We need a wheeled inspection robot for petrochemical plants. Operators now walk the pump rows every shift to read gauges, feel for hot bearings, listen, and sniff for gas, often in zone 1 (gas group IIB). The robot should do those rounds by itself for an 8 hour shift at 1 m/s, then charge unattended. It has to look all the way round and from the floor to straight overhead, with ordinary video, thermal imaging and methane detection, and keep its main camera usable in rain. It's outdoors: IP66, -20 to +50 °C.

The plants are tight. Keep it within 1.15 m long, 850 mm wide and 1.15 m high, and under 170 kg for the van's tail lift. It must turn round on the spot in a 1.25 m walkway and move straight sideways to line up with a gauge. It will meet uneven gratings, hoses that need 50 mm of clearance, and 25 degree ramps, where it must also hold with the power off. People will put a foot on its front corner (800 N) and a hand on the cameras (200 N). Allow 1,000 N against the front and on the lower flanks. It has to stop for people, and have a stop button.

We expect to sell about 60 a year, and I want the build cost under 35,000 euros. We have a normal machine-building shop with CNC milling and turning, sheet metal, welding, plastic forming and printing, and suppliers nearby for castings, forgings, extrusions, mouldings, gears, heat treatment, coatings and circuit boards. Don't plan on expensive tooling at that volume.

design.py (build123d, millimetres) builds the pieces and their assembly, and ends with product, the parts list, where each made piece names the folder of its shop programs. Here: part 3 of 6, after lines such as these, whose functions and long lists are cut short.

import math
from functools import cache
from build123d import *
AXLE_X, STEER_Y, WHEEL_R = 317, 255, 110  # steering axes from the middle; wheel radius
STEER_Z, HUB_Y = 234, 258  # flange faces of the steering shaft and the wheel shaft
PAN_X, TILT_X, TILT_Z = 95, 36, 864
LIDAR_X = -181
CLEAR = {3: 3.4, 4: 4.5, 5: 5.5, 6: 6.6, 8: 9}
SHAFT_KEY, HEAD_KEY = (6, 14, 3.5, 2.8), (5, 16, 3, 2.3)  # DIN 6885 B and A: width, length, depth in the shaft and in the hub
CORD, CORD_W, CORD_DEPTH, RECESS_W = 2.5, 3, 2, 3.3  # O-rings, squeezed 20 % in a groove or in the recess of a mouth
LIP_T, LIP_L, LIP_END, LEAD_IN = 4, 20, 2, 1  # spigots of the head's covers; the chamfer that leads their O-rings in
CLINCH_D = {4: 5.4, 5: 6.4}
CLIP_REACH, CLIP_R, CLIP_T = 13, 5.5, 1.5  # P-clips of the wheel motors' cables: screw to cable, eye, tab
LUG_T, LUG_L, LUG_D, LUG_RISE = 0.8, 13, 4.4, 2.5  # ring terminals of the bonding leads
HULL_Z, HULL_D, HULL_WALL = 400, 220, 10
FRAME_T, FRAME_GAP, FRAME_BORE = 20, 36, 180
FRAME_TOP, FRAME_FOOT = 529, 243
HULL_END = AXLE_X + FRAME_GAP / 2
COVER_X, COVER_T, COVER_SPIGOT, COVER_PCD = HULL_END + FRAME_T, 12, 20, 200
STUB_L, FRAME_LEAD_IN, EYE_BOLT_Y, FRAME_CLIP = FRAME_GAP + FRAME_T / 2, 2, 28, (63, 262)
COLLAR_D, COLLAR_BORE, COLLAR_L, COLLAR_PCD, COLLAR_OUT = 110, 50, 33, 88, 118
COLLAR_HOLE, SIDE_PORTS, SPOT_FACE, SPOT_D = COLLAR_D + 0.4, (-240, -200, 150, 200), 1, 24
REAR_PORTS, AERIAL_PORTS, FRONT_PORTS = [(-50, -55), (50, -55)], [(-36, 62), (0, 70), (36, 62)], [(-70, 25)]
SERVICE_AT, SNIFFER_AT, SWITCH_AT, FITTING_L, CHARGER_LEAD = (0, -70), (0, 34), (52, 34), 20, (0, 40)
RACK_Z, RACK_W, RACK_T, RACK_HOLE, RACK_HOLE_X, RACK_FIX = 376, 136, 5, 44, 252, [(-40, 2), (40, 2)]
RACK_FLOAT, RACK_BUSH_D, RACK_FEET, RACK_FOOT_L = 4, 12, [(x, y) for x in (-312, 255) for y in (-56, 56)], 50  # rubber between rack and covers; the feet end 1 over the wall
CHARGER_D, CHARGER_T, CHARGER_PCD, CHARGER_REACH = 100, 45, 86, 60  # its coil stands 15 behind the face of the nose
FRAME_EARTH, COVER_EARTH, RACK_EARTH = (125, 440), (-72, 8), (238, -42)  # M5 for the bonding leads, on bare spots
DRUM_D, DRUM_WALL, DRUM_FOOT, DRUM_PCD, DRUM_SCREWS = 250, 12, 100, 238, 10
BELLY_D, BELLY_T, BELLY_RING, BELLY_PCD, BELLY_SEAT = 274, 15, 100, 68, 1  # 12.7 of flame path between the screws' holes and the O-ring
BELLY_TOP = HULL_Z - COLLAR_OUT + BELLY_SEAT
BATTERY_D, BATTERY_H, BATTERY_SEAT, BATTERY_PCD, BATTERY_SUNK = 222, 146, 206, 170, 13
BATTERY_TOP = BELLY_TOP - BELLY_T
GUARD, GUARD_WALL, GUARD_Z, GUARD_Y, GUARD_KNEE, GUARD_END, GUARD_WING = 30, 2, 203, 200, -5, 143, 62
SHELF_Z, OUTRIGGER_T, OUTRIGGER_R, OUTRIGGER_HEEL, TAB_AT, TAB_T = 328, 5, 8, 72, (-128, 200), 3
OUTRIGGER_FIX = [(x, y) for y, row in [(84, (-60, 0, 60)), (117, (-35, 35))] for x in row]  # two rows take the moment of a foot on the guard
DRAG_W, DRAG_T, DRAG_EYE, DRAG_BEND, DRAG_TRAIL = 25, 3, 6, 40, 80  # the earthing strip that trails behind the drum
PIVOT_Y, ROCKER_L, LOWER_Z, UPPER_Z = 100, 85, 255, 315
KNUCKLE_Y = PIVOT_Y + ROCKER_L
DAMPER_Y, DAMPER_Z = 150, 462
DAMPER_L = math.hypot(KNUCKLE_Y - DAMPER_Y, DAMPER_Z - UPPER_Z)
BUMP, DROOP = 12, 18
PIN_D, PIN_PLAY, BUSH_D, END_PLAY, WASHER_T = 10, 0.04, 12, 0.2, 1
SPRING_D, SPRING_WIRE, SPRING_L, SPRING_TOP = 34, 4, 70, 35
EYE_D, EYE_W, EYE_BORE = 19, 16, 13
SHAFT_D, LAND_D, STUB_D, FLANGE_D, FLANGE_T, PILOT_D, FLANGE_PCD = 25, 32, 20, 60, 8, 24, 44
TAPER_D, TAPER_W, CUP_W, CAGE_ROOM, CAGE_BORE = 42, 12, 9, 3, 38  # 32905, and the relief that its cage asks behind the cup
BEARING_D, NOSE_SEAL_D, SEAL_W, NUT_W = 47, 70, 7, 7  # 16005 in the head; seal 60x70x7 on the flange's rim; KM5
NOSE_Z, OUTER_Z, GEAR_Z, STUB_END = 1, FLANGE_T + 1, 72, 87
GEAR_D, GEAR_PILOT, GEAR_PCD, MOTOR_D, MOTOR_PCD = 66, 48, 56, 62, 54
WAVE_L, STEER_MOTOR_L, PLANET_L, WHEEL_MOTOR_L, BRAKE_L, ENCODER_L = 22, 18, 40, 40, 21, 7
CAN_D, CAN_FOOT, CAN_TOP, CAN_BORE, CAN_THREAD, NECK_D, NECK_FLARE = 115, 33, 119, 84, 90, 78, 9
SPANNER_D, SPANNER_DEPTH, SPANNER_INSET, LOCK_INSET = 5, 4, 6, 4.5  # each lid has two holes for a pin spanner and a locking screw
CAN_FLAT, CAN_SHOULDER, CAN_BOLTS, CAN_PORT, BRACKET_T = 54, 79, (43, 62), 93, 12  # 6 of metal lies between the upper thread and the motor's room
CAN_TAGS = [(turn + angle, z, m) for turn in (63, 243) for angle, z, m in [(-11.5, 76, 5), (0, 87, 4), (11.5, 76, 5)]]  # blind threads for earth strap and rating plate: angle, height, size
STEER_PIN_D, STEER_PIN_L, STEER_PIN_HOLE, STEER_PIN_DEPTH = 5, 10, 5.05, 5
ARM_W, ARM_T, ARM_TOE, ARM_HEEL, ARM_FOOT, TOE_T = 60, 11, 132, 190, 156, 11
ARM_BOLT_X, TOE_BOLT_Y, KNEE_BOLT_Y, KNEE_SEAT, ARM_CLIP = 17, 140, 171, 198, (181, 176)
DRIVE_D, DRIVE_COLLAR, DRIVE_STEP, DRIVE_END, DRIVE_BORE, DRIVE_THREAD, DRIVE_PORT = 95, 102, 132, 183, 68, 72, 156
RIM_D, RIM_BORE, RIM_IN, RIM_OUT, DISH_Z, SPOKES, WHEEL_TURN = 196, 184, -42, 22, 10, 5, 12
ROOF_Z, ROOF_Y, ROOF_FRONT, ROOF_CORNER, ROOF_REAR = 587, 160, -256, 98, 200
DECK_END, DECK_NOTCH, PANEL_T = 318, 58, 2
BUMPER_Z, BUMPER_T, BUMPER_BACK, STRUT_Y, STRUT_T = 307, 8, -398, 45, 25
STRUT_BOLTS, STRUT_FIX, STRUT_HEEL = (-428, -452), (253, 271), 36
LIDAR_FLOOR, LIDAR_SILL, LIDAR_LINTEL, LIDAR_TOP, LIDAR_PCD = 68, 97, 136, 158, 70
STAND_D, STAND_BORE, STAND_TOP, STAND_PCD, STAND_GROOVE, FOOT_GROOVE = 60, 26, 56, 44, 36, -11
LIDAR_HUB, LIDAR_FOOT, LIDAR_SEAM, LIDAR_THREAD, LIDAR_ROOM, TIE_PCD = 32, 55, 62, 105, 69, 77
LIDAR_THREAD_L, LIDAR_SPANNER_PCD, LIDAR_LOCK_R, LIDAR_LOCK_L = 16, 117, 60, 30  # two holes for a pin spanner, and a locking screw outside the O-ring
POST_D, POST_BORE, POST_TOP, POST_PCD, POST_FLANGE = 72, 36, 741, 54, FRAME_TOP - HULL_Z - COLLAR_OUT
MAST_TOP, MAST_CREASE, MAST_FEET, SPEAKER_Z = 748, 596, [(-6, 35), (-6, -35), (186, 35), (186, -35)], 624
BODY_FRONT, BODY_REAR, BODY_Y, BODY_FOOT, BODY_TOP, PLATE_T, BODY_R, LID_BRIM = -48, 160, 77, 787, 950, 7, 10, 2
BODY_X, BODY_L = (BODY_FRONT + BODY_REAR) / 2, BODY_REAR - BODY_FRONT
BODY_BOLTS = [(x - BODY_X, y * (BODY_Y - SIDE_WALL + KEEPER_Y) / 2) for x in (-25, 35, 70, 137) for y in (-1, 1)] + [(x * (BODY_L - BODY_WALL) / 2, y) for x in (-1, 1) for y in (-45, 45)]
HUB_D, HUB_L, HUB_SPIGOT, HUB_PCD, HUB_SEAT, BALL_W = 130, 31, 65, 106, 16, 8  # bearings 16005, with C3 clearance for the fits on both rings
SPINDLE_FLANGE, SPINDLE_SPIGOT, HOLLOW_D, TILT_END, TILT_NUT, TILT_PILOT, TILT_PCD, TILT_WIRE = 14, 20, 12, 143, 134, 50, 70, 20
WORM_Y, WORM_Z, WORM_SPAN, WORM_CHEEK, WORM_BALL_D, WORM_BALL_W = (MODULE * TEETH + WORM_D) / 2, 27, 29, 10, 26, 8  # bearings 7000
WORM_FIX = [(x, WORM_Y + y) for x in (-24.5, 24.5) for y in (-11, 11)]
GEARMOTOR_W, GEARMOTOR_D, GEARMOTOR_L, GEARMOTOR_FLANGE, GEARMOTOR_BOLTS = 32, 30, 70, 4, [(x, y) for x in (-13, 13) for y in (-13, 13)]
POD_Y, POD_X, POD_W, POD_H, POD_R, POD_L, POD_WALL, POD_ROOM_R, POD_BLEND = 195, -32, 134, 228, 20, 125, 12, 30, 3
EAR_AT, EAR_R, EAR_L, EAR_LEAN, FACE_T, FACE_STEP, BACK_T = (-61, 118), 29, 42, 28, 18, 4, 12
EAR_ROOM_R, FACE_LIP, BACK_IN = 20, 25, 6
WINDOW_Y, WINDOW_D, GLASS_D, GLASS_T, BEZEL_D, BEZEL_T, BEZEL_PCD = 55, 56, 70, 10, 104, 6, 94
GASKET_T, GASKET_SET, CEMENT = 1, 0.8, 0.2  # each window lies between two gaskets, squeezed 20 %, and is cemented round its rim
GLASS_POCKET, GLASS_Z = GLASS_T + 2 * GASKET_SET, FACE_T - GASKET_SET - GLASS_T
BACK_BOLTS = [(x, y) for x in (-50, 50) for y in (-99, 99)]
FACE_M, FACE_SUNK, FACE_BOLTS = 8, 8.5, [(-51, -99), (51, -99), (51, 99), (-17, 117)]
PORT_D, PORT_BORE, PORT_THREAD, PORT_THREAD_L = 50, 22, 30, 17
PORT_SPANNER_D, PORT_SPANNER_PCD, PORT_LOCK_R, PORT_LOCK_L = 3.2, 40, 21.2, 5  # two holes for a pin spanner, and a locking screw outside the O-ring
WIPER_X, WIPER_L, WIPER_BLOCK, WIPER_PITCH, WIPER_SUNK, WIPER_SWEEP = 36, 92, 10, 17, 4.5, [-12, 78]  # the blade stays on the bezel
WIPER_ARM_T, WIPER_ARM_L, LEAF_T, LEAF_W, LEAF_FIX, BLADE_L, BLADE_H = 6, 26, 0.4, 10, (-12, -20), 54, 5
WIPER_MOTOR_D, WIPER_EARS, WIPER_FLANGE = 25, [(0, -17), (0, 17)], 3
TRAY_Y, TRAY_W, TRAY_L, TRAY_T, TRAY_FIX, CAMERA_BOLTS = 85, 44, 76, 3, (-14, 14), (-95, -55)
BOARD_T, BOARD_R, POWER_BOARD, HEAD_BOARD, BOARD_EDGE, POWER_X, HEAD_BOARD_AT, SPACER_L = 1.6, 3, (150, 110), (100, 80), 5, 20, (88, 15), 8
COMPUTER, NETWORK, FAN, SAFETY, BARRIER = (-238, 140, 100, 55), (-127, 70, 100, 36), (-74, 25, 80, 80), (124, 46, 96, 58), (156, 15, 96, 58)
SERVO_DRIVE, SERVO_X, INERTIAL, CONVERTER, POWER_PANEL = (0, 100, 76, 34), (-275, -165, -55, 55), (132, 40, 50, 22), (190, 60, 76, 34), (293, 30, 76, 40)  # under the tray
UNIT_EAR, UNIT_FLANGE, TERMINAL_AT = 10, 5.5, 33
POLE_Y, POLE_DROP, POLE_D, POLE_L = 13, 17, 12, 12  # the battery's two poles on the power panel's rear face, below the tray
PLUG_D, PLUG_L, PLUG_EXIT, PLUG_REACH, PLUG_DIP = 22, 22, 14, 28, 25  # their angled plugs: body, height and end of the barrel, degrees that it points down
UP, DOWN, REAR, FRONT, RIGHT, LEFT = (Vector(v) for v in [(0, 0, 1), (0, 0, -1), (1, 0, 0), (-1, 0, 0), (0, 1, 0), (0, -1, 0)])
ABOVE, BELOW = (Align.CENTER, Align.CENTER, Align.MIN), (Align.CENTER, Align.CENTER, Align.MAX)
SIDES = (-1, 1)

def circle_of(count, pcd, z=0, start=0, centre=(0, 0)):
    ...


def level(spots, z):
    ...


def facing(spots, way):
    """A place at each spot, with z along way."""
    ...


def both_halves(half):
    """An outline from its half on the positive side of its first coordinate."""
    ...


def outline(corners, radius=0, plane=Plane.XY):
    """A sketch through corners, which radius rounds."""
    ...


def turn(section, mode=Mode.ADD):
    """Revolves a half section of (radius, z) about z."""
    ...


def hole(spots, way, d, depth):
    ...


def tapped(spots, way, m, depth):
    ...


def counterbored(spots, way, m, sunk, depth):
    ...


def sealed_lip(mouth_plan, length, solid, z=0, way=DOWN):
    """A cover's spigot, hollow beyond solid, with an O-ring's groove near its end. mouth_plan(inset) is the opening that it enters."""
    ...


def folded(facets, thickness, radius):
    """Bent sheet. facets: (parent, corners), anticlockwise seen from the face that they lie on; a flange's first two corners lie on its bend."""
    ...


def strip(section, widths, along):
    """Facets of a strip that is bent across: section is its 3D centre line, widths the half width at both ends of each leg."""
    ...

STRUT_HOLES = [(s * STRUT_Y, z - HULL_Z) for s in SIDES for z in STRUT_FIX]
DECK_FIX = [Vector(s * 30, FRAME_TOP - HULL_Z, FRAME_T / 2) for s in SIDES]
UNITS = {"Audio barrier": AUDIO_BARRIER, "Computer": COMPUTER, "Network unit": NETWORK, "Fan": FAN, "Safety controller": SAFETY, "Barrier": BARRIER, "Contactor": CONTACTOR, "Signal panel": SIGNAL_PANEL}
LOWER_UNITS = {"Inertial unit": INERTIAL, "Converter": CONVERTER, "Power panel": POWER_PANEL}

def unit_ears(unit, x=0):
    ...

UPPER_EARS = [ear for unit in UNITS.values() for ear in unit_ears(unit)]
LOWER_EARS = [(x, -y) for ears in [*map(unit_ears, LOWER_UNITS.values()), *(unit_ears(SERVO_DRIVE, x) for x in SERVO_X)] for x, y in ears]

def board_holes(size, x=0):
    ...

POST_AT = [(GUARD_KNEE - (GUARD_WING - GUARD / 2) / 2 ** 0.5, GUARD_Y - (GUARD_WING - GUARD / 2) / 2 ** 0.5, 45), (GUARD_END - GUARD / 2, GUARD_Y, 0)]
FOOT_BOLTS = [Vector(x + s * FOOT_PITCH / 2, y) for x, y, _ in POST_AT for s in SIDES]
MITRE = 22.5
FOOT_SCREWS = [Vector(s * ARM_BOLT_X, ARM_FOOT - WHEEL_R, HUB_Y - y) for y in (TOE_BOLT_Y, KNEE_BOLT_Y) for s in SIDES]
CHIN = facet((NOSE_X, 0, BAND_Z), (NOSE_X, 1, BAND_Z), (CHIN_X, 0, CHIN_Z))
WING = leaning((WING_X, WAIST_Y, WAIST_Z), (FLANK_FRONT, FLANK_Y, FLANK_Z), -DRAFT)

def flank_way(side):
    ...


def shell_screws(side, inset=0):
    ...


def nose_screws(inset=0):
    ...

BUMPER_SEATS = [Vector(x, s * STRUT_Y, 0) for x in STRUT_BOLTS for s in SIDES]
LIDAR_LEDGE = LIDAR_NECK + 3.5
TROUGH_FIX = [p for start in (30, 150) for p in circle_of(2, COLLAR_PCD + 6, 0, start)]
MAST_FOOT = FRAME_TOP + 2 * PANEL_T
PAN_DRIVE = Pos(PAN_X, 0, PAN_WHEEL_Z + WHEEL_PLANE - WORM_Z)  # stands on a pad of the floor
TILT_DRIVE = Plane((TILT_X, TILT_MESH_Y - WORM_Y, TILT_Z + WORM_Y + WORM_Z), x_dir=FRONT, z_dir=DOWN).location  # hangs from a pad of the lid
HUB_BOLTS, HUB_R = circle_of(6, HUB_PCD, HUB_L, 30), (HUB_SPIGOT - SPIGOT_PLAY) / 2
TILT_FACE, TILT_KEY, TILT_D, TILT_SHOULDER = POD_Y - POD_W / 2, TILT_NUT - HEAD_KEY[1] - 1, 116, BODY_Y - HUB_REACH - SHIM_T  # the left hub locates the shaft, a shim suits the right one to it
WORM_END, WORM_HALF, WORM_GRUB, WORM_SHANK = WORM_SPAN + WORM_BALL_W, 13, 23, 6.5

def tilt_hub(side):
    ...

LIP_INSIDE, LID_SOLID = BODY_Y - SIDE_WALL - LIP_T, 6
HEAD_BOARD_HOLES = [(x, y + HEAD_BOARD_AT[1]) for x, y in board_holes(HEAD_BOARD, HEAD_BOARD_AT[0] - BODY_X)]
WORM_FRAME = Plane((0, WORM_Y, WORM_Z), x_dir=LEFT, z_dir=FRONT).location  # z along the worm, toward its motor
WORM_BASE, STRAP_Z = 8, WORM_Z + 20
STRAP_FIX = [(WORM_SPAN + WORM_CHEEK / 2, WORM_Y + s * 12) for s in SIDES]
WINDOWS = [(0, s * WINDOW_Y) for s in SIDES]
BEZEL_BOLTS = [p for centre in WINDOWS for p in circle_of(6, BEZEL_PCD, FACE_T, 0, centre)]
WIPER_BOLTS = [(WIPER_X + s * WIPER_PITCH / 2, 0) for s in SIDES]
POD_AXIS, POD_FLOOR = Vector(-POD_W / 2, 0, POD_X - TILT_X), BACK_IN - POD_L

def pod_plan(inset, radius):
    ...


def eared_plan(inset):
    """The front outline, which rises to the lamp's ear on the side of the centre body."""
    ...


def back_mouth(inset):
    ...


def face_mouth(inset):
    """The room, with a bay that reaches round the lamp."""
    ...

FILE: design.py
def face_plate():
    extrude(eared_plan(FACE_STEP), FACE_T)
    sealed_lip(face_mouth, FACE_LIP, 0)
    hole(level(WINDOWS, FACE_T), UP, WINDOW_D, FACE_T)
    hole(level(WINDOWS, FACE_T), UP, GLASS_D + 2 * CEMENT, GLASS_POCKET)
    hole(level([EAR_AT], FACE_T), UP, PORT_THREAD, FACE_T)  # M30x1.5
    hole(level([EAR_AT], FACE_T), UP, PORT_THREAD + 2 * RECESS_W, CORD_DEPTH)
    counterbored(level(FACE_BOLTS, FACE_T), UP, FACE_M, FACE_SUNK, FACE_T)
    tapped(BEZEL_BOLTS, UP, 3, 7)


def make_left_face():
    with BuildPart() as face:
        face_plate()
        tapped(level(WIPER_BOLTS, FACE_T), UP, 3, 7.5)
        tapped([(WIPER_X + x, y, 0) for x, y in WIPER_EARS], DOWN, 3, 8)
        hole([(WIPER_X, 0, FACE_T)], UP, 6.1, FACE_T)
    return face.part


def make_right_face():
    with BuildPart() as face:
        face_plate()
        mirror(about=Plane.YZ, mode=Mode.REPLACE)
    return face.part


def make_housing_back():
    """z runs outward from the housing's rear rim."""
    with BuildPart() as back:
        extrude(pod_plan(0, POD_R), BACK_T)
        fillet(back.edges().group_by(Axis.Z)[-1], 8)
        sealed_lip(back_mouth, LIP_L, BACK_IN)
        counterbored(level(BACK_BOLTS, BACK_T), UP, 6, 6.5, BACK_T)
        tapped([(0, y, -BACK_IN) for y in TRAY_FIX], DOWN, 4, 9)
    return back.part


BEZEL_SECTION = [(WINDOW_D / 2, 0), (BEZEL_D / 2, 0), (BEZEL_D / 2, BEZEL_T - 1), (BEZEL_D / 2 - 1, BEZEL_T), (WINDOW_D / 2 + 1, BEZEL_T), (WINDOW_D / 2, BEZEL_T - 1)]
PORT_SECTION = [(PORT_BORE / 2, BEZEL_T), (PORT_D / 2 - 1, BEZEL_T), (PORT_D / 2, BEZEL_T - 1), (PORT_D / 2, 0), (PORT_THREAD / 2 - 1.2, 0), (PORT_THREAD / 2 - 1.2, -2.5), (PORT_THREAD / 2, -2.5),
                (PORT_THREAD / 2, 1 - PORT_THREAD_L), (PORT_THREAD / 2 - 1, -PORT_THREAD_L), (12.1, -PORT_THREAD_L), (12.1, 3), (PORT_BORE / 2, 3)]


def make_bezel():
    with BuildPart() as bezel:
        turn(BEZEL_SECTION)
        counterbored(circle_of(6, BEZEL_PCD, BEZEL_T), UP, 3, 3.3, BEZEL_T)
    return bezel.part


def make_port_ring():
    with BuildPart() as ring:
        turn(PORT_SECTION)
        hole(circle_of(2, PORT_SPANNER_PCD, BEZEL_T, 90), UP, PORT_SPANNER_D, BEZEL_T / 2)
        hole([(PORT_LOCK_R, 0, BEZEL_T)], UP, 3, BEZEL_T)
    return ring.part


def make_window_gasket():
    """Narrower than its ledge, so that it has room to spread."""
    with BuildPart() as gasket:
        with BuildSketch():
            Circle(GLASS_D / 2 - 0.5)
            Circle(WINDOW_D / 2 + 1, mode=Mode.SUBTRACT)
        extrude(amount=GASKET_T)
    return gasket.part

def make_camera_tray():
    web = POD_FLOOR + TRAY_T
    with BuildPart() as tray:
        add(folded(strip([(0, -TRAY_Y, web + TRAY_L), (0, -TRAY_Y, web), (0, TRAY_Y, web), (0, TRAY_Y, web + TRAY_L)], [(TRAY_W / 2,) * 2] * 3, REAR), TRAY_T, TRAY_T))
        hole([(0, y, web) for y in TRAY_FIX], UP, CLEAR[4], TRAY_T)
        for side in SIDES:
            hole([(0, side * (TRAY_Y + TRAY_T), z) for z in CAMERA_BOLTS], RIGHT * side, CLEAR[3], TRAY_T)
    return tray.part


def make_wiper_block():
    with BuildPart() as block:
        with BuildSketch():
            with Locations((4, 0)):
                RectangleRounded(36, 16, 4)
        extrude(amount=WIPER_BLOCK)
        hole([(0, 0, WIPER_BLOCK)], UP, 6.1, WIPER_BLOCK)
        hole([(0, 0, 0)], DOWN, 8.5, 2)  # the shaft's O-ring
        bolts = [(x - WIPER_X, y, WIPER_BLOCK) for x, y in WIPER_BOLTS]
        counterbored(bolts, UP, 3, WIPER_SUNK, WIPER_BLOCK)
    return block.part


def make_wiper_arm():
    with BuildPart() as arm:
        with BuildSketch() as plan:
            Circle(8)
            SlotCenterPoint((0, 3 - WIPER_ARM_L / 2), (0, 0), 12)
        extrude(amount=WIPER_ARM_T)
        hole([(0, 0, WIPER_ARM_T)], UP, 6.02, WIPER_ARM_T)
        hole([(0, 8, WIPER_ARM_T / 2)], RIGHT, 3, 8)
        hole([(0, y, WIPER_ARM_T) for y in LEAF_FIX], UP, 3, WIPER_ARM_T)
    return arm.part


def make_wiper_spring():
    """A cranked leaf from the arm's top to the middle of the blade's back, which it presses on with 1.3 N. z = 0 is the arm's underside."""
    top, low, middle = WIPER_ARM_T + LEAF_T, BEZEL_T + BLADE_H - WIPER_BLOCK - 1 + LEAF_T, BLADE_L / 2 - WIPER_L
    section = [(0, LEAF_FIX[0] + 5, top), (0, -WIPER_ARM_L - 4, top), (0, middle + 13, low), (0, middle - 13, low)]
    with BuildPart() as leaf:
        add(folded(strip(section, [(LEAF_W / 2,) * 2] * 3, FRONT), LEAF_T, 2))
        hole([(0, y, top) for y in LEAF_FIX], UP, CLEAR[3], LEAF_T)
    return leaf.part


# ======== Bought parts, drawn simply to their catalogue sizes

def round_part(section):
    with BuildPart() as part:
        turn(section)
    return part.part


def ring(bore, d, z0, z1):
    return round_part([(bore / 2, z0), (d / 2, z0), (d / 2, z1), (bore / 2, z1)])


def hexagon(flats, z, height, mode=Mode.ADD):
    with BuildSketch(Plane.XY.offset(z)) as sketch:
        RegularPolygon(flats / 2, 6, major_radius=False)
    extrude(sketch.sketch, height, mode=mode)


@cache
def make_screw(name):
    """ISO 4762 cap screw, ISO 7380 button screw or ISO 4026 set screw."""
    kind, (m, length) = name.split()[0], map(int, name.split(" M")[1].split("x"))
    if kind == "ISO4762":
        r, top, key = {3: 2.75, 4: 3.5, 5: 4.25, 6: 5, 8: 6.5}[m], m, {3: 2.5, 4: 3, 5: 4, 6: 5, 8: 6}[m]
        head = [(r, 0), (r, 0.9 * top), (r - 0.1 * top, top)]
    elif kind == "ISO7380":
        r, top, key = {3: 2.85, 4: 3.8, 5: 4.75, 6: 5.25}[m], 0.55 * m, {3: 2, 4: 2.5, 5: 3, 6: 4}[m]
        head = [(r, 0), (r, 0.15 * top), (0.9 * r, 0.4 * top), (0.42 * r, top)]
    else:
        top, key, head = 0, m / 2, []
    with BuildPart() as screw:
        turn([(0, -length), (0.38 * m, -length), (m / 2, 0.12 * m - length), (m / 2, 0), *head, (0, top)])
        hexagon(key, top, -m * 0.45, Mode.SUBTRACT)
    return screw.part


def make_thin_nut(m, flats):
    with BuildPart() as nut:
        hexagon(flats, 0, m / 2)
        hole([(0, 0, m / 2)], UP, m, m / 2)
    return nut.part


def make_clinch_nut(m):
    body = {4: 7.9, 5: 8.7}[m] / 2
    return round_part([(m / 2, -0.9), (CLINCH_D[m] / 2, -0.9), (CLINCH_D[m] / 2, 0), (body, 0), (body, 2), (m / 2, 2)])


def make_gland(m):
    flats, top = m + 4, {12: 22, 16: 25}[m]
    with BuildPart() as gland:
        turn([(m / 2 - 3.5, -8), (m / 2, -8), (m / 2, 5.5), (flats * 0.56, 5.5), (flats * 0.56, top - 5), (flats * 0.4, top), (m / 2 - 3.5, top)])
        hexagon(flats, 0, 3.5)
        hole([(0, 0, top)], UP, m - 7, top + 8)
    return gland.part


def make_stopping_plug():
    with BuildPart() as plug:
        turn([(0, -8), (8, -8), (8, 0), (10.5, 0), (10.5, 2), (9.5, 3), (0, 3)])
        hexagon(8, 3, -6, Mode.SUBTRACT)
    return plug.part


def make_o_ring(bore, cord):
    with BuildPart() as seal:
        Torus((bore + cord) / 2, cord / 2)
    return seal.part


def make_lip_ring(mouth_plan):
    """An O-ring, as it lies in the groove of a cover's spigot."""
    path = mouth_plan(CORD_DEPTH - CORD / 2).face().outer_wire()
    with BuildPart() as seal:
        with BuildSketch(Plane(path @ 0, z_dir=path % 0)):
            Circle(CORD / 2)
        sweep(path=path)
    return seal.part


def make_grommet(hole_d, bore, sheet):
    """z = 0 is the top of the sheet."""
    r = hole_d / 2
    return round_part([(bore / 2, 2), (r + 1, 2), (r + 2, 0), (r, 0), (r, -sheet), (r + 2, -sheet), (r + 1, -sheet - 2), (bore / 2, -sheet - 2)])


def make_e_clip():
    with BuildPart() as clip:
        add(ring(8, 16, 0, 1))
        Box(8, 6.5, 3, align=(Align.MIN, Align.CENTER, Align.CENTER), mode=Mode.SUBTRACT)
    return clip.part


def make_key(width, length, *_):
    """Round-ended, from z = 0 upward."""
    with BuildPart() as key:
        with BuildSketch(Plane.YZ):
            with Locations((0, length / 2)):
                SlotOverall(length - 0.1, width, rotation=90)
        extrude(amount=width)
    return key.part


def make_square_key(width, length, *_):
    with BuildPart() as key:
        Box(width, width, length, align=(Align.MIN, Align.CENTER, Align.MIN))
    return key.part


def make_steering_stop_pin():
    r = STEER_PIN_D / 2
    return round_part([(0, 0), (r - 0.3, 0), (r, 0.8), (r, STEER_PIN_L - 0.3), (r - 0.3, STEER_PIN_L), (0, STEER_PIN_L)])


def make_cable_clip():
    """z is its screw's axis; the cable runs along y."""
    with BuildPart() as clip:
        with Locations((CLIP_REACH / 2 - 2, 0, 0)):
            Box(CLIP_REACH + 8, 12, CLIP_T, align=ABOVE)
        with Locations((CLIP_REACH, 0, CLIP_R + 0.2)):
            Cylinder(CLIP_R, 12, rotation=(90, 0, 0))
            Cylinder(3.5, 12, rotation=(90, 0, 0), mode=Mode.SUBTRACT)
        hole([(0, 0, CLIP_T)], UP, CLEAR[5], CLIP_T)
    return clip.part


def make_lock_nut():
    with BuildPart() as nut:
        turn([(SHAFT_D / 2, 0), (16, 0), (19, 1.7), (19, NUT_W), (SHAFT_D / 2, NUT_W)])
        with PolarLocations(19, 4):
            Box(4, 5, 3 * NUT_W, mode=Mode.SUBTRACT)
    return nut.part


def make_taper_cone():
    """Cone and rollers, with the cage standing out past the small end; its large end is at z = 0."""
    cage = TAPER_W + CAGE_ROOM / 2
    return round_part([(SHAFT_D / 2 + 0.6, 0), (16.5, 0), (19.7, TAPER_W - CUP_W), (18.2, TAPER_W), (17.8, cage), (16.5, cage), (16.5, TAPER_W), (SHAFT_D / 2, TAPER_W), (SHAFT_D / 2, 0.6)])


def make_taper_cup():
    return round_part([(19.73, TAPER_W - CUP_W), (TAPER_D / 2, TAPER_W - CUP_W), (TAPER_D / 2, TAPER_W - 0.4), (TAPER_D / 2 - 0.4, TAPER_W), (18.23, TAPER_W)])


def make_outer_ring(bore, d, width):
    return round_part([(bore / 2, 0), (d / 2 - 0.3, 0), (d / 2, 0.3), (d / 2, width - 0.3), (d / 2 - 0.3, width), (bore / 2, width)])


def make_lip_seal(shaft_d, d):
    r = shaft_d / 2
    return round_part([(r, 2), (r + 1, 0), (d / 2, 0), (d / 2, SEAL_W), (d / 2 - 2, SEAL_W), (d / 2 - 2, 2), (r + 2, 2), (r + 2, 5.5), (r, 5.5)])


def make_bush():
    return round_part([(PIN_D / 2, 1), (9, 1), (9, 0), (BUSH_D / 2, 0), (BUSH_D / 2, -11), (PIN_D / 2, -11)])


def damper_length(lift):
    """Eye to eye, with the wheel lifted."""
    return math.hypot(PIVOT_Y + math.sqrt(ROCKER_L ** 2 - lift ** 2) - DAMPER_Y, DAMPER_Z - UPPER_Z - lift)


STROKE = [round(damper_length(lift) - DAMPER_L, 2) for lift in (BUMP, -DROOP)]
PISTON_Z, SPRING_FOOT = 55, SPRING_TOP + SPRING_L


def damper_eye(z):
    with Locations((0, 0, z)):
        Cylinder(EYE_D / 2, EYE_W, rotation=(0, 90, 0))
        Cylinder(EYE_BORE / 2, 2 * EYE_W, rotation=(0, 90, 0), mode=Mode.SUBTRACT)


def make_damper_body():
    """z runs from the upper eye to the lower; the piston stops at both ends of its bore."""
    low, high = PISTON_Z + STROKE[0] - 0.1, PISTON_Z + 8 + STROKE[1] + 0.1
    with BuildPart() as body:
        turn([(0, 7), (5, 7), (11, 16), (11, SPRING_TOP - 6), (SPRING_D / 2, SPRING_TOP - 6), (SPRING_D / 2, SPRING_TOP), (11, SPRING_TOP), (11, high + 7), (4.05, high + 7), (4.05, high), (8.05, high), (8.05, low), (0, low)])
        damper_eye(0)
    return body.part


def make_damper_rod():
    with BuildPart() as rod:
        turn([(0, PISTON_Z), (8, PISTON_Z), (8, PISTON_Z + 8), (4, PISTON_Z + 8), (4, SPRING_FOOT + 5), (7.5, SPRING_FOOT + 5), (7.5, DAMPER_L - 12), (5, DAMPER_L - 7), (0, DAMPER_L - 7)])
        damper_eye(DAMPER_L)
    return rod.part


def make_spring_seat():
    """Slotted, so that it slips onto the rod behind the spring."""
    with BuildPart() as seat:
        turn([(4, 0), (SPRING_D / 2, 0), (SPRING_D / 2, 3), (9, 5), (4, 5)])
        Box(SPRING_D, 8.1, 12, align=(Align.MIN, Align.CENTER, Align.CENTER), mode=Mode.SUBTRACT)
    return seat.part


def make_gear_case(length):
    with BuildPart() as case:
        turn([(20, -1.5), (GEAR_PILOT / 2 - 0.02, -1.5), (GEAR_PILOT / 2 - 0.02, 0), (GEAR_D / 2, 0), (GEAR_D / 2, length), (20, length)])
        counterbored(circle_of(4, GEAR_PCD, length, 45), UP, 4, gear_sunk(length), length)
        tapped(circle_of(4, MOTOR_PCD, length), UP, 3, 9)
    return case.part


def gear_sunk(length):
    return length - {WAVE_L: 14, PLANET_L: 34}[length]


def make_gear_output(length):
    with BuildPart() as output:
        Cylinder(19.95, length - 6.7, align=ABOVE)
        hole([(0, 0, 0)], DOWN, STUB_D, STUB_END - GEAR_Z + 0.3)
        Box(STUB_D + 2 * SHAFT_KEY[3], SHAFT_KEY[0], STUB_END - GEAR_Z + 0.3, align=ABOVE, mode=Mode.SUBTRACT)  # two keyways, P9
    return output.part


def make_gear_input(length):
    with BuildPart() as hub:
        add(ring(0, 39.9, length - 6.4, length - 1.8))
        add(make_flatted_shaft(8.04, 0, length, (0, length), 1), mode=Mode.SUBTRACT)
    return hub.part


def motor_sunk(length):
    return length - {STEER_MOTOR_L: 14, WHEEL_MOTOR_L: 34}[length]


def make_motor_case(length):
    with BuildPart() as case:
        turn([(4.03, -1.5), (19.98, -1.5), (19.98, 0), (MOTOR_D / 2, 0), (MOTOR_D / 2, length), (4.03, length), (4.03, length - 3), (17.3, length - 3), (17.3, 3), (4.03, 3)])
        counterbored(circle_of(4, MOTOR_PCD, length), UP, 3, motor_sunk(length), length)
    return case.part


def make_rotor(length, tail):
    with BuildPart() as rotor:
        add(make_flatted_shaft(8, -6, length + tail - 2, (-6, -1), 1))
        add(ring(0, 34, 3.1, length - 3.1))
    return rotor.part


def make_encoder():
    return round_part([(4.2, 0), (19, 0), (19, ENCODER_L), (0, ENCODER_L), (0, ENCODER_L - 1), (4.2, ENCODER_L - 1)])


def make_gearmotor():
    """Its pilot closes the worm's bearings."""
    with BuildPart() as case:
        turn([(0, 0), (GEARMOTOR_D / 2, 0), (GEARMOTOR_D / 2, GEARMOTOR_L - 10), (GEARMOTOR_D / 2 - 2, GEARMOTOR_L - 10), (GEARMOTOR_D / 2 - 2, GEARMOTOR_L), (0, GEARMOTOR_L)])
        add(make_block(GEARMOTOR_W, GEARMOTOR_W, GEARMOTOR_FLANGE))
        add(ring(20, WORM_BALL_D - 0.04, WORM_BALL_W - WORM_CHEEK, 0))
        hole([(0, 0, 0)], DOWN, 6.06, 20)
        hole(level(GEARMOTOR_BOLTS, 0), DOWN, CLEAR[3], GEARMOTOR_FLANGE)
    return case.part


def make_flatted_shaft(d, z0, z1, flat, way):
    """A motor shaft with a flat between the two z of flat."""
    with BuildPart() as shaft:
        add(ring(0, d, z0, z1))
        with Locations((0, way * (d / 2 + 0.5), flat[0])):
            Box(d, 2, flat[1] - flat[0], align=ABOVE, mode=Mode.SUBTRACT)
    return shaft.part


def make_wiper_motor():
    with BuildPart() as case:
        Cylinder(WIPER_MOTOR_D / 2, 52, align=BELOW)
        with BuildSketch():
            SlotCenterPoint((0, 0), WIPER_EARS[1], 10)
        extrude(amount=-WIPER_FLANGE)
        hole([(0, 0, 0)], UP, 6.06, 16)
        hole(level(WIPER_EARS, 0), UP, CLEAR[3], WIPER_FLANGE)
    return case.part


def make_wiper_blade():
    """A back and a thin lip, whose edge is z = 0."""
    with BuildPart() as blade:
        extrude(outline(both_halves([(0.3, 0), (0.5, BLADE_H / 2), (3, BLADE_H / 2), (3, BLADE_H)]), plane=Plane.XZ), BLADE_L / 2, both=True)
    return blade.part


def make_block(length, width, height, radius=2):
    with BuildPart() as block:
        with BuildSketch():
            RectangleRounded(length, width, radius)
        extrude(amount=height)
    return block.part


def make_unit(unit):
    """A cased unit with a mounting flange on each side."""
    _, length, width, height = unit
    with BuildPart() as case:
        add(make_block(length, width, height))
        add(make_block(length, width + 2 * UNIT_EAR, UNIT_FLANGE))
        hole(level(unit_ears(unit, -unit[0]), UNIT_FLANGE), UP, CLEAR[4], UNIT_FLANGE)
    return case.part


def make_power_panel():
    with BuildPart() as panel:
        add(make_unit(POWER_PANEL))
        with Locations(*facing([(POWER_PANEL[1] / 2, s * POLE_Y, POLE_DROP) for s in SIDES], REAR)):
            Cylinder(POLE_D / 2, POLE_L, align=ABOVE)
        chamfer(panel.edges().group_by(Axis.X)[-1], LEAD_IN)
    return panel.part


def make_battery_plug():
    """It is pushed on along -z; its lead leaves along x."""
    with BuildPart() as plug:
        turn([(0, 0), (PLUG_D / 2, 0), (PLUG_D / 2, PLUG_L - 0.5), (PLUG_D / 2 - 0.5, PLUG_L), (0, PLUG_L)])
        with Locations(*facing([(0, 0, PLUG_EXIT)], REAR)):
            Cylinder(7, PLUG_REACH, align=ABOVE)
        hole([(0, 0, 0)], DOWN, POLE_D, POLE_L + 0.5)
    return plug.part


def make_earth_lug():
    """z is its screw's axis; the lead leaves along x."""
    with BuildPart() as lug:
        add(ring(5.3, 10, 0, LUG_T))
        with Locations((LUG_L / 2, 0, 0)):
            Box(5, 3, LUG_T, align=ABOVE)
        with Locations(*facing([(LUG_L, 0, LUG_RISE)], FRONT)):
            Cylinder(LUG_D / 2, 7, align=ABOVE)
    return lug.part


def make_earth_strip():
    """Hangs by its threaded steel eye, whose top is z = 0, and trails on the floor."""
    drop, half = SHELF_Z - OUTRIGGER_T, DRAG_W / 2
    with BuildPart() as tail:
        with BuildSketch(Plane.XZ) as side:
            add(outline([(-half, 0), (half, 0), (half, DRAG_T - drop), (DRAG_TRAIL, DRAG_T - drop), (DRAG_TRAIL, -drop), (half - DRAG_T, -drop), (half - DRAG_T, -DRAG_EYE), (-half, -DRAG_EYE)]))
            fillet(side.vertices().sort_by_distance((half, DRAG_T - drop))[0], DRAG_BEND)
            fillet(side.vertices().sort_by_distance((half - DRAG_T, -drop))[0], DRAG_BEND + DRAG_T)
        extrude(amount=half, both=True)
        hole([(0, 0, 0)], UP, 5, DRAG_EYE)
    return tail.part


def make_fan():
    with BuildPart() as fan:
        add(make_unit(FAN))
        with Locations((0, 0, FAN[3] / 2)):
            Cylinder(FAN[2] / 2 - 3, FAN[1], rotation=(0, 90, 0), mode=Mode.SUBTRACT)
            Cylinder(15, FAN[1] - 2, rotation=(0, 90, 0))
            Box(3, FAN[2] - 2, 4)
    return fan.part


def make_spacer(m, flats, length, shank, depth):
    with BuildPart() as spacer:
        hexagon(flats, 0, length)
        Cylinder(m / 2, shank, align=BELOW)
        if depth:
            hole([(0, 0, length)], UP, m, depth)
    return spacer.part


def make_rack_bush():
    """z = 0 is the outside of the rack's lip; its long flange is squeezed against the cover."""
    r = RACK_BUSH_D / 2
    return round_part([(4, RACK_FLOAT + 0.5), (r + 2, RACK_FLOAT + 0.5), (r + 3, 0), (r, 0), (r, -RACK_T), (r + 2, -RACK_T), (r + 1, -RACK_T - 2), (4, -RACK_T - 2)])


def make_battery():
    """z = 0 is its top, which three screws draw against the belly plate."""
    with BuildPart() as pack:
        turn([(0, 0), (BATTERY_D / 2, 0), (BATTERY_D / 2, 12 - BATTERY_H), (BATTERY_SEAT / 2, 12 - BATTERY_H), (BATTERY_SEAT / 2, -BATTERY_H), (0, -BATTERY_H)])
        counterbored(circle_of(3, BATTERY_PCD, -BATTERY_H), DOWN, 6, BATTERY_SUNK, BATTERY_H)
    return pack.part


def make_camera(length, lens):
    """Its tapped foot is at -y."""
    back, half = 13 - POD_L, TRAY_Y - WINDOW_Y
    with BuildPart() as camera:
        add(Pos(0, 0, back) * make_block(46, 2 * half, length, 4))
        turn([(0, back + length), (lens / 2, back + length), (lens / 2, 4), (lens / 2 - 3, 4), (lens / 2 - 5, 1), (0, 1)])
        tapped([(0, -half, z) for z in CAMERA_BOLTS], LEFT, 3, 6)
    return camera.part


def make_charger():
    with BuildPart() as charger:
        turn([(0, 0), (CHARGER_D / 2, 0), (CHARGER_D / 2, CHARGER_T - 3), (CHARGER_D / 2 - 3, CHARGER_T), (0, CHARGER_T)])
        counterbored(circle_of(4, CHARGER_PCD, CHARGER_T, 45), UP, 5, CHARGER_T - 11, CHARGER_T)
    return charger.part


def make_lidar():
    with BuildPart() as lidar:
        turn([(0, 0), (39, 0), (39, 4), (31, 4), (31, 30), (33, 32), (33, 70), (31, 72), (31, 82), (0, 82)])
        hole(circle_of(3, LIDAR_PCD, 4), UP, CLEAR[3], 4)
        hole(circle_of(3, LIDAR_PCD, 82), UP, 7, 78)
    return lidar.part


def make_fitting(m, shank, body):
    """A part that is screwed in by a shank of thread m; body is its half section above the seat."""
    return round_part([(0, -shank), (m / 2, -shank), (m / 2, 0), *body, (0, body[-1][1])])


def make_tube_plug():
    with BuildPart() as plug:
        add(make_block(GUARD, GUARD, 3, 2 * GUARD_WALL))
        add(Pos(0, 0, -12) * make_block(GUARD - 2 * GUARD_WALL, GUARD - 2 * GUARD_WALL, 12, GUARD_WALL))
    return plug.part


# ======== Where the copies stand

def hull_end(end, x):
    """On the hull's axis, x from its middle; z points out of that end, y up."""
    return Plane((end * x, 0, HULL_Z), x_dir=RIGHT * end, z_dir=REAR * end).location


def on(frames, spots, way=UP):
    """In each frame, a place at each spot with z along way."""
    return [frame * place for frame in frames for place in facing(spots, way)]


def raised(frames, z, flipped=False):
    return [frame * Pos(0, 0, z) * Rot(0, 180 * flipped, 0) for frame in frames]


WORLD = [Location()]
CORNERS = {"front left": (-1, -1), "front right": (-1, 1), "rear left": (1, -1), "rear right": (1, 1)}
SIGNS = list(CORNERS.values())
AXLES = [Pos(end * AXLE_X, 0, 0) * Rot(0, 0, 90 - 90 * side) for end, side in SIGNS]  # y is outboard
STEERS = [axle * Pos(0, STEER_Y, STEER_Z) for axle in AXLES]
CANS = [Pos(end * AXLE_X, side * STEER_Y, STEER_Z) * Rot(0, 0, 90 + 90 * end) for end, side in SIGNS]  # the port faces the middle
DRIVES = [axle * Plane((0, HUB_Y, WHEEL_R), x_dir=REAR, z_dir=LEFT).location for axle in AXLES]
SPINS = [drive * Rot(0, 0, -WHEEL_TURN) for drive in DRIVES]
WHEELS = raised(SPINS, 0, True)
OUTPUTS = [frame for pair in zip(STEERS, SPINS) for frame in pair]
DAMPERS = [axle * Plane((0, DAMPER_Y, DAMPER_Z), x_dir=REAR, z_dir=(0, KNUCKLE_Y - DAMPER_Y, UPPER_Z - DAMPER_Z)).location for axle in AXLES]
ROCKERS = [axle * Pos(0, PIVOT_Y, z) for axle in AXLES for z in (LOWER_Z, UPPER_Z)]
STEER_GEARS, WHEEL_GEARS = raised(STEERS, GEAR_Z), raised(DRIVES, GEAR_Z)
STEER_MOTORS, WHEEL_MOTORS = raised(STEER_GEARS, WAVE_L), raised(WHEEL_GEARS, PLANET_L)
FRONT_END, REAR_END = [hull_end(-1, COVER_X)], [hull_end(1, COVER_X)]
RACK, DRUM_END = [Pos(0, 0, RACK_Z)], [Pos(0, 0, DRUM_FOOT + COVER_T) * Rot(180, 0, 0)]
LIDAR, POST = ([Pos(x, 0, HULL_Z + COLLAR_OUT)] for x in (LIDAR_X, PAN_X))
WELL, DECK, BUMPER = [Pos(0, 0, FRAME_TOP + PANEL_T)], [Pos(0, 0, ROOF_Z)], [Pos(0, 0, BUMPER_Z)]
KNEES = [Pos(GUARD_KNEE, side * GUARD_Y, GUARD_Z) * Rot(90 - 90 * side, 0, 0) for side in SIDES]
WINGS = [knee * Rot(0, 0, 180 + 2 * MITRE) * Rot(180, 0, 0) for knee in KNEES]
GUARD_POSTS = [Pos(x, side * y, GUARD_Z + GUARD / 2) * Rot(0, 0, side * a) for side in SIDES for x, y, a in POST_AT]
SPINDLE, TILT = [Pos(PAN_X, 0, POST_TOP)], [Plane((TILT_X, 0, TILT_Z), x_dir=UP, z_dir=RIGHT).location]
HUBS = [Pos(PAN_X, 0, BODY_FOOT) * Rot(180, 0, 0), tilt_hub(-1), tilt_hub(1)]
TILT_ENDS = [Plane((TILT_X, 0, TILT_Z), x_dir=UP, z_dir=RIGHT * side).location for side in SIDES]
WORM_AXES = [drive * WORM_FRAME for drive in (PAN_DRIVE, TILT_DRIVE)]
WORMS = [axis * Rot(0, 0, 90 * k) for k, axis in enumerate(WORM_AXES)]  # a groove faces the wheel
HEAD_MOTORS = raised(WORM_AXES, WORM_SPAN + WORM_CHEEK)
PODS = [Plane((POD_X, side * POD_Y, TILT_Z), x_dir=LEFT, z_dir=FRONT).location for side in SIDES]
BACKS = raised(PODS, -POD_L, True)
SIGHTS = [pod * Pos(x, y) * Rot(0, 0, 180 * (y > 0)) for pod in PODS for x, y in WINDOWS]  # left lower, left upper, right lower, right upper
PORTS = [pod * Pos(-side * EAR_AT[0], EAR_AT[1], FACE_T) for pod, side in zip(PODS, SIDES)]
WIPER = [PODS[0] * Pos(WIPER_X, 0)]
LID = [Pos(BODY_X, 0, BODY_TOP)]
PINS = {name: [Plane((end * AXLE_X, side * y, z), x_dir=RIGHT * side, z_dir=FRONT).location for end, side in SIGNS for z in heights]
        for name, y, heights in [("Pivot", PIVOT_Y, (LOWER_Z, UPPER_Z)), ("Knuckle", KNUCKLE_Y, (LOWER_Z, UPPER_Z)), ("Damper", DAMPER_Y, (DAMPER_Z,))]}
TABS = [Plane((TAB_AT[0], side * TAB_AT[1], SHELF_Z), x_dir=(-WING.z_dir.X, -side * WING.z_dir.Y, 0), z_dir=UP).location for side in SIDES]
HUB_SEATS = [p + DOWN * (HUB_L - HUB_SEAT) for p in HUB_BOLTS]
WIPER_ARM = raised(WIPER, FACE_T + WIPER_BLOCK + 1)
LIP_RING = LIP_END + CORD_W / 2  # from a spigot's end
SIDE_GLANDS = [(x, side) for x in SIDE_PORTS for side in SIDES]
SERVOS, UNDER_RACK = [RACK[0] * Pos(x, 0, -RACK_T) * Rot(180, 0, 0) for x in SERVO_X], RACK[0] * Pos(0, 0, -RACK_T) * Rot(180, 0, 0)
STEER_LIDS, DRIVE_CAPS = raised(CANS, CAN_TOP), raised(DRIVES, DRIVE_END)
FRAME_CLIPS = [Plane((COVER_X if end > 0 else FRAME_GAP + FRAME_T - HULL_END, side * FRAME_CLIP[0], FRAME_CLIP[1]), x_dir=RIGHT * side, z_dir=REAR).location for end, side in SIGNS]
ARM_CLIPS = [Plane((end * AXLE_X + ARM_W / 2, side * ARM_CLIP[0], ARM_CLIP[1]), x_dir=LEFT * side, z_dir=REAR).location for end, side in SIGNS]
BATTERY_PLUGS = [Plane((POWER_PANEL[0] + POWER_PANEL[1] / 2, side * POLE_Y, RACK_Z - RACK_T - POLE_DROP), x_dir=(RIGHT * side).rotate(Axis.X, -side * PLUG_DIP), z_dir=REAR).location for side in SIDES]
CAN_EARTH, DRAG_AT = REAR.rotate(Axis.Z, CAN_TAGS[3][0]), (-FOOT_BOLTS[0].X, FOOT_BOLTS[0].Y)  # the strip takes a hole of the right outrigger that its guard leaves free
CAN_LUGS = [steer * Plane(CAN_EARTH * CAN_D / 2 + UP * CAN_TAGS[3][1], x_dir=UP, z_dir=CAN_EARTH).location for steer in STEERS]
FRAME_LUGS = [axle * Plane((-FRAME_GAP / 2 - FRAME_T, *FRAME_EARTH), x_dir=DOWN, z_dir=FRONT).location for axle in AXLES]
RACK_LUGS = [RACK[0] * Pos(*RACK_EARTH), REAR_END[0] * Plane((*COVER_EARTH, -COVER_SPIGOT), x_dir=RIGHT, z_dir=DOWN).location]
STRIP_LUGS = [Plane((HULL_END - FRAME_GAP - FRAME_T, *FRAME_CLIP), x_dir=UP, z_dir=FRONT).location, Pos(*DRAG_AT, SHELF_Z)]
LUGS = CAN_LUGS + FRAME_LUGS + RACK_LUGS + STRIP_LUGS

# Each screw: its size and its places. The reducers' are steel 12.9, the others stainless A4-80 (blackened on the wheels).
# All are put in with thread-locking compound, which also seals those in the shafts' flanges.
SCREWS = {
    "Cover screw": ("ISO4762 M6x22", on(FRONT_END + REAR_END, circle_of(8, COVER_PCD, COVER_T, 22.5))),
    "Unit screw": ("ISO4762 M4x10", on(RACK, level(UPPER_EARS, UNIT_FLANGE)) + on(RACK, level(LOWER_EARS, -RACK_T - UNIT_FLANGE), DOWN)),
    "Board screw": ("ISO4762 M3x6", on(RACK, level(board_holes(POWER_BOARD, POWER_X), SPACER_L + BOARD_T)) + on(LID, level(HEAD_BOARD_HOLES, -LID_SOLID - SPACER_L - BOARD_T), DOWN)),
    "Charger screw": ("ISO4762 M5x20", on(FRONT_END, circle_of(4, CHARGER_PCD, COVER_T + CHARGER_REACH + 11, 45))),
    "Belly screw": ("ISO4762 M6x20", on(WORLD, circle_of(6, BELLY_PCD, BATTERY_TOP + 6.5), DOWN)),
    "Battery screw": ("ISO4762 M6x140", on(WORLD, circle_of(3, BATTERY_PCD, BATTERY_TOP - BATTERY_H + BATTERY_SUNK), DOWN)),
    "Drum screw": ("ISO4762 M5x16", on(DRUM_END, circle_of(DRUM_SCREWS, DRUM_PCD, COVER_T - 5.5))),
    "Outrigger screw": ("ISO4762 M6x12", on(WORLD, [(x, side * y, BELLY_TOP + OUTRIGGER_T) for side in SIDES for x, y in OUTRIGGER_FIX])),

    "Guard screw": ("ISO4762 M6x12", on(WORLD, [(p.X, side * p.Y, SHELF_Z) for side in SIDES for p in FOOT_BOLTS])),
    "Bracket screw": ("ISO4762 M8x22", [p for steer in STEERS for s in SIDES for p in on([steer], [(s * (CAN_FLAT + BRACKET_T), 0, z) for z in CAN_BOLTS], REAR * s)]),
    "Steering gear screw": ("ISO4762 M4x20", on(STEER_GEARS, circle_of(4, GEAR_PCD, WAVE_L - gear_sunk(WAVE_L), 45))),
    "Steering motor screw": ("ISO4762 M3x20", on(STEER_MOTORS, circle_of(4, MOTOR_PCD, STEER_MOTOR_L - motor_sunk(STEER_MOTOR_L)))),
    "Wheel gear screw": ("ISO4762 M4x40", on(WHEEL_GEARS, circle_of(4, GEAR_PCD, PLANET_L - gear_sunk(PLANET_L), 45))),
    "Wheel motor screw": ("ISO4762 M3x40", on(WHEEL_MOTORS, circle_of(4, MOTOR_PCD, WHEEL_MOTOR_L - motor_sunk(WHEEL_MOTOR_L)))),
    "Steering lid lock": ("ISO4026 M3x6", on(STEER_LIDS, [(CAN_D / 2 - LOCK_INSET, 0, 6)])),
    "Drive cap lock": ("ISO4026 M3x6", on(DRIVE_CAPS, [(DRIVE_D / 2 - LOCK_INSET, 0, 6)])),
    "Lidar lock": (f"ISO4026 M4x{LIDAR_LOCK_L}", on(LIDAR, [(LIDAR_LOCK_R, 0, LIDAR_SEAM + LIDAR_LOCK_L)])),
    "Port lock": (f"ISO4026 M3x{PORT_LOCK_L}", on(PORTS, [(PORT_LOCK_R, 0, PORT_LOCK_L)])),
    "Earth screw": ("ISO4762 M5x8", raised(LUGS[:-1], LUG_T)),
    "Strip screw": ("ISO4762 M5x12", raised(LUGS[-1:], LUG_T)),
    "Frame clip screw": ("ISO4762 M5x10", raised(FRAME_CLIPS, CLIP_T)),
    "Arm clip screw": ("ISO4762 M5x10", raised(ARM_CLIPS, CLIP_T)),
    "Arm screw": ("ISO4762 M6x12", on(STEERS, circle_of(SPOKES, FLANGE_PCD, 6.5 - ARM_T, 90), DOWN)),
    "Toe screw": ("ISO4762 M6x16", on(DRIVES, [p + RIGHT * (TOE_T - 3) for p in FOOT_SCREWS[:2]], RIGHT)),
    "Knee screw": ("ISO4762 M6x50", on(DRIVES, [p + RIGHT * (KNEE_SEAT - ARM_FOOT) for p in FOOT_SCREWS[2:]], RIGHT)),
    "Wheel screw": ("ISO7380 M6x14", on(WHEELS, circle_of(SPOKES, FLANGE_PCD, DISH_Z - 3.5, 90))),
    "Strut screw": ("ISO4762 M8x50", on(FRONT_END, level(STRUT_HOLES, STRUT_HEEL))),
    "Bumper screw": ("ISO4762 M6x22", on(BUMPER, [p + UP * (BUMPER_T + TAB_T) for p in BUMPER_SEATS])),
    "Shell screw": ("ISO7380 M5x12", [p for side in SIDES for p in facing(shell_screws(side), flank_way(side))]),
    "Nose screw": ("ISO7380 M5x10", facing(nose_screws(), CHIN.z_dir)),
    "Tab screw": ("ISO4762 M5x10", raised(TABS, -OUTRIGGER_T, True)),
    "Deck screw": ("ISO7380 M5x12", on(WELL, [(AXLE_X - (FRAME_GAP + FRAME_T) / 2, p.X, 0) for p in DECK_FIX])),
    "Trough screw": ("ISO7380 M4x10", on(POST, [p + UP * (POST_FLANGE + PANEL_T) for p in TROUGH_FIX])),
    "Mast screw": ("ISO7380 M4x8", on(WORLD, level(MAST_FEET, MAST_FOOT))),
    "Stand screw": ("ISO4762 M6x22", on(LIDAR, circle_of(6, COLLAR_PCD, POST_FLANGE))),
    "Lidar base screw": ("ISO4762 M5x16", on(LIDAR, circle_of(4, STAND_PCD, LIDAR_FLOOR - 5.5, 45))),
    "Lidar screw": ("ISO4762 M3x10", on(LIDAR, circle_of(3, LIDAR_PCD, LIDAR_FLOOR + 4))),
    "Lidar tie": ("ISO4762 M4x70", on(LIDAR, circle_of(4, TIE_PCD, LIDAR_LEDGE, 45), DOWN)),
    "Post screw": ("ISO4762 M6x22", on(POST, circle_of(6, COLLAR_PCD, POST_FLANGE))),
    "Spindle screw": ("ISO4762 M8x20", on(SPINDLE, circle_of(4, POST_PCD, SPINDLE_FLANGE - 8.2, 45))),
    "Hub screw": ("ISO4762 M5x25", on(HUBS, HUB_SEATS)),
    "Floor screw": ("ISO4762 M4x16", on([Pos(BODY_X, 0, BODY_FOOT)], level(BODY_BOLTS, 0), DOWN)),
    "Lid screw": ("ISO4762 M4x12", on(LID, level(BODY_BOLTS, PLATE_T - 4))),
    "Worm bracket screw": ("ISO4762 M5x16", on([PAN_DRIVE, TILT_DRIVE], level(WORM_FIX, WORM_BASE))),
    "Head motor screw": ("ISO4762 M3x12", on(HEAD_MOTORS, level(GEARMOTOR_BOLTS, GEARMOTOR_FLANGE))),
    "Worm set screw": ("ISO4026 M3x4", on(WORMS, [(0, WORM_SHANK, WORM_GRUB)], RIGHT)),
    "Strap screw": ("ISO4762 M3x8", on([PAN_DRIVE], level(STRAP_FIX, STRAP_Z + PANEL_T))),
    "Housing screw": ("ISO4762 M5x20", [p for frame in TILT_ENDS for p in on([frame], circle_of(4, TILT_PCD, TILT_FACE + POD_WALL, 45))]),
    "Face screw": (f"ISO4762 M{FACE_M}x22", [p for pod, side in zip(PODS, SIDES) for p in on([pod], [(-side * x, y, FACE_T - FACE_SUNK) for x, y in FACE_BOLTS])]),
    "Back screw": ("ISO4762 M6x16", on(BACKS, level(BACK_BOLTS, BACK_T - 6.5))),
    "Bezel screw": ("ISO4762 M3x8", on(PODS, [p + UP * (BEZEL_T - 3.3) for p in BEZEL_BOLTS])),
    "Tray screw": ("ISO4762 M4x10", on(PODS, [(0, y, POD_FLOOR + TRAY_T) for y in TRAY_FIX])),
    "Camera screw": ("ISO4762 M3x8", on(SIGHTS, [(0, WINDOW_Y - TRAY_Y - TRAY_T, z) for z in CAMERA_BOLTS], LEFT)),
    "Wiper screw": ("ISO4762 M3x12", on(PODS[:1], level(WIPER_BOLTS, FACE_T + WIPER_BLOCK - WIPER_SUNK))),
    "Wiper motor screw": ("ISO4762 M3x10", on(WIPER, level(WIPER_EARS, -WIPER_FLANGE), DOWN)),
    "Wiper spring screw": ("ISO7380 M3x6", on(WIPER_ARM, [(0, y, WIPER_ARM_T + LEAF_T) for y in LEAF_FIX])),
    "Wiper set screw": ("ISO4026 M3x5", on(WIPER_ARM, [(0, 7.5, WIPER_ARM_T / 2)], RIGHT)),
}

PLACES = {
    "Hull tube": [Pos(0, 0, HULL_Z)], "Hull stub": [Pos(x, 0, HULL_Z) for x in (-HULL_END, HULL_END - STUB_L)],
    "End frame": [hull_end(end, HULL_END) for end in SIDES],
    "Ring frame": [hull_end(end, HULL_END - FRAME_GAP - FRAME_T) for end in SIDES],
    "Collar": LIDAR + POST, "Belly collar": [Pos(0, 0, HULL_Z - COLLAR_OUT) * Rot(180, 0, 0)],
    "Front cover": FRONT_END, "Rear cover": REAR_END, "Cover seal": raised(FRONT_END + REAR_END, -4),
    "Rack dowel": on(FRONT_END + REAR_END, level(RACK_FIX, 10 - COVER_SPIGOT), DOWN), "Rack bush": on(FRONT_END + REAR_END, level(RACK_FIX, -COVER_SPIGOT - RACK_FLOAT)),
    "Charger": raised(FRONT_END, COVER_T + CHARGER_REACH), "Charger spacer": on(FRONT_END, circle_of(4, CHARGER_PCD, COVER_T, 45)),
    "Service socket": on(REAR_END, level([SERVICE_AT], COVER_T)), "Gas sensor": on(REAR_END, level([SNIFFER_AT], COVER_T)), "Main switch": on(REAR_END, level([SWITCH_AT], COVER_T)),
    "Hull gland": [Plane((x, side * (HULL_D / 2 - SPOT_FACE), HULL_Z), z_dir=RIGHT * side).location for x, side in SIDE_GLANDS] + on(REAR_END, level(REAR_PORTS, COVER_T)) + on(FRONT_END, level([CHARGER_LEAD], COVER_T)),
    "Small gland": on(FRONT_END, level(FRONT_PORTS, COVER_T)) + on(REAR_END, level(AERIAL_PORTS, COVER_T)),
    "Rack": RACK, "Rack grommet": on(RACK, [(RACK_HOLE_X, 0, 0)]), "Rack foot": on(RACK, level(RACK_FEET, -RACK_T), DOWN), "Servo drive": SERVOS,
    **{name: [RACK[0] * Pos(unit[0], 0)] for name, unit in UNITS.items()}, **{name: [UNDER_RACK * Pos(unit[0], 0)] for name, unit in LOWER_UNITS.items()},
    "Board spacer": on(RACK, level(board_holes(POWER_BOARD, POWER_X), 0)) + on(LID, level(HEAD_BOARD_HOLES, -LID_SOLID), DOWN), "Power board": [RACK[0] * Pos(POWER_X, 0, SPACER_L)],
    "Belly plate": [Pos(0, 0, BELLY_TOP)], "Belly seal": [Pos(0, 0, BELLY_TOP - BELLY_SEAT - CORD_DEPTH / 2)], "Drum": [Pos(0, 0, DRUM_FOOT + COVER_T)], "Drum cover": DRUM_END, "Drum seal": raised(DRUM_END, -4),
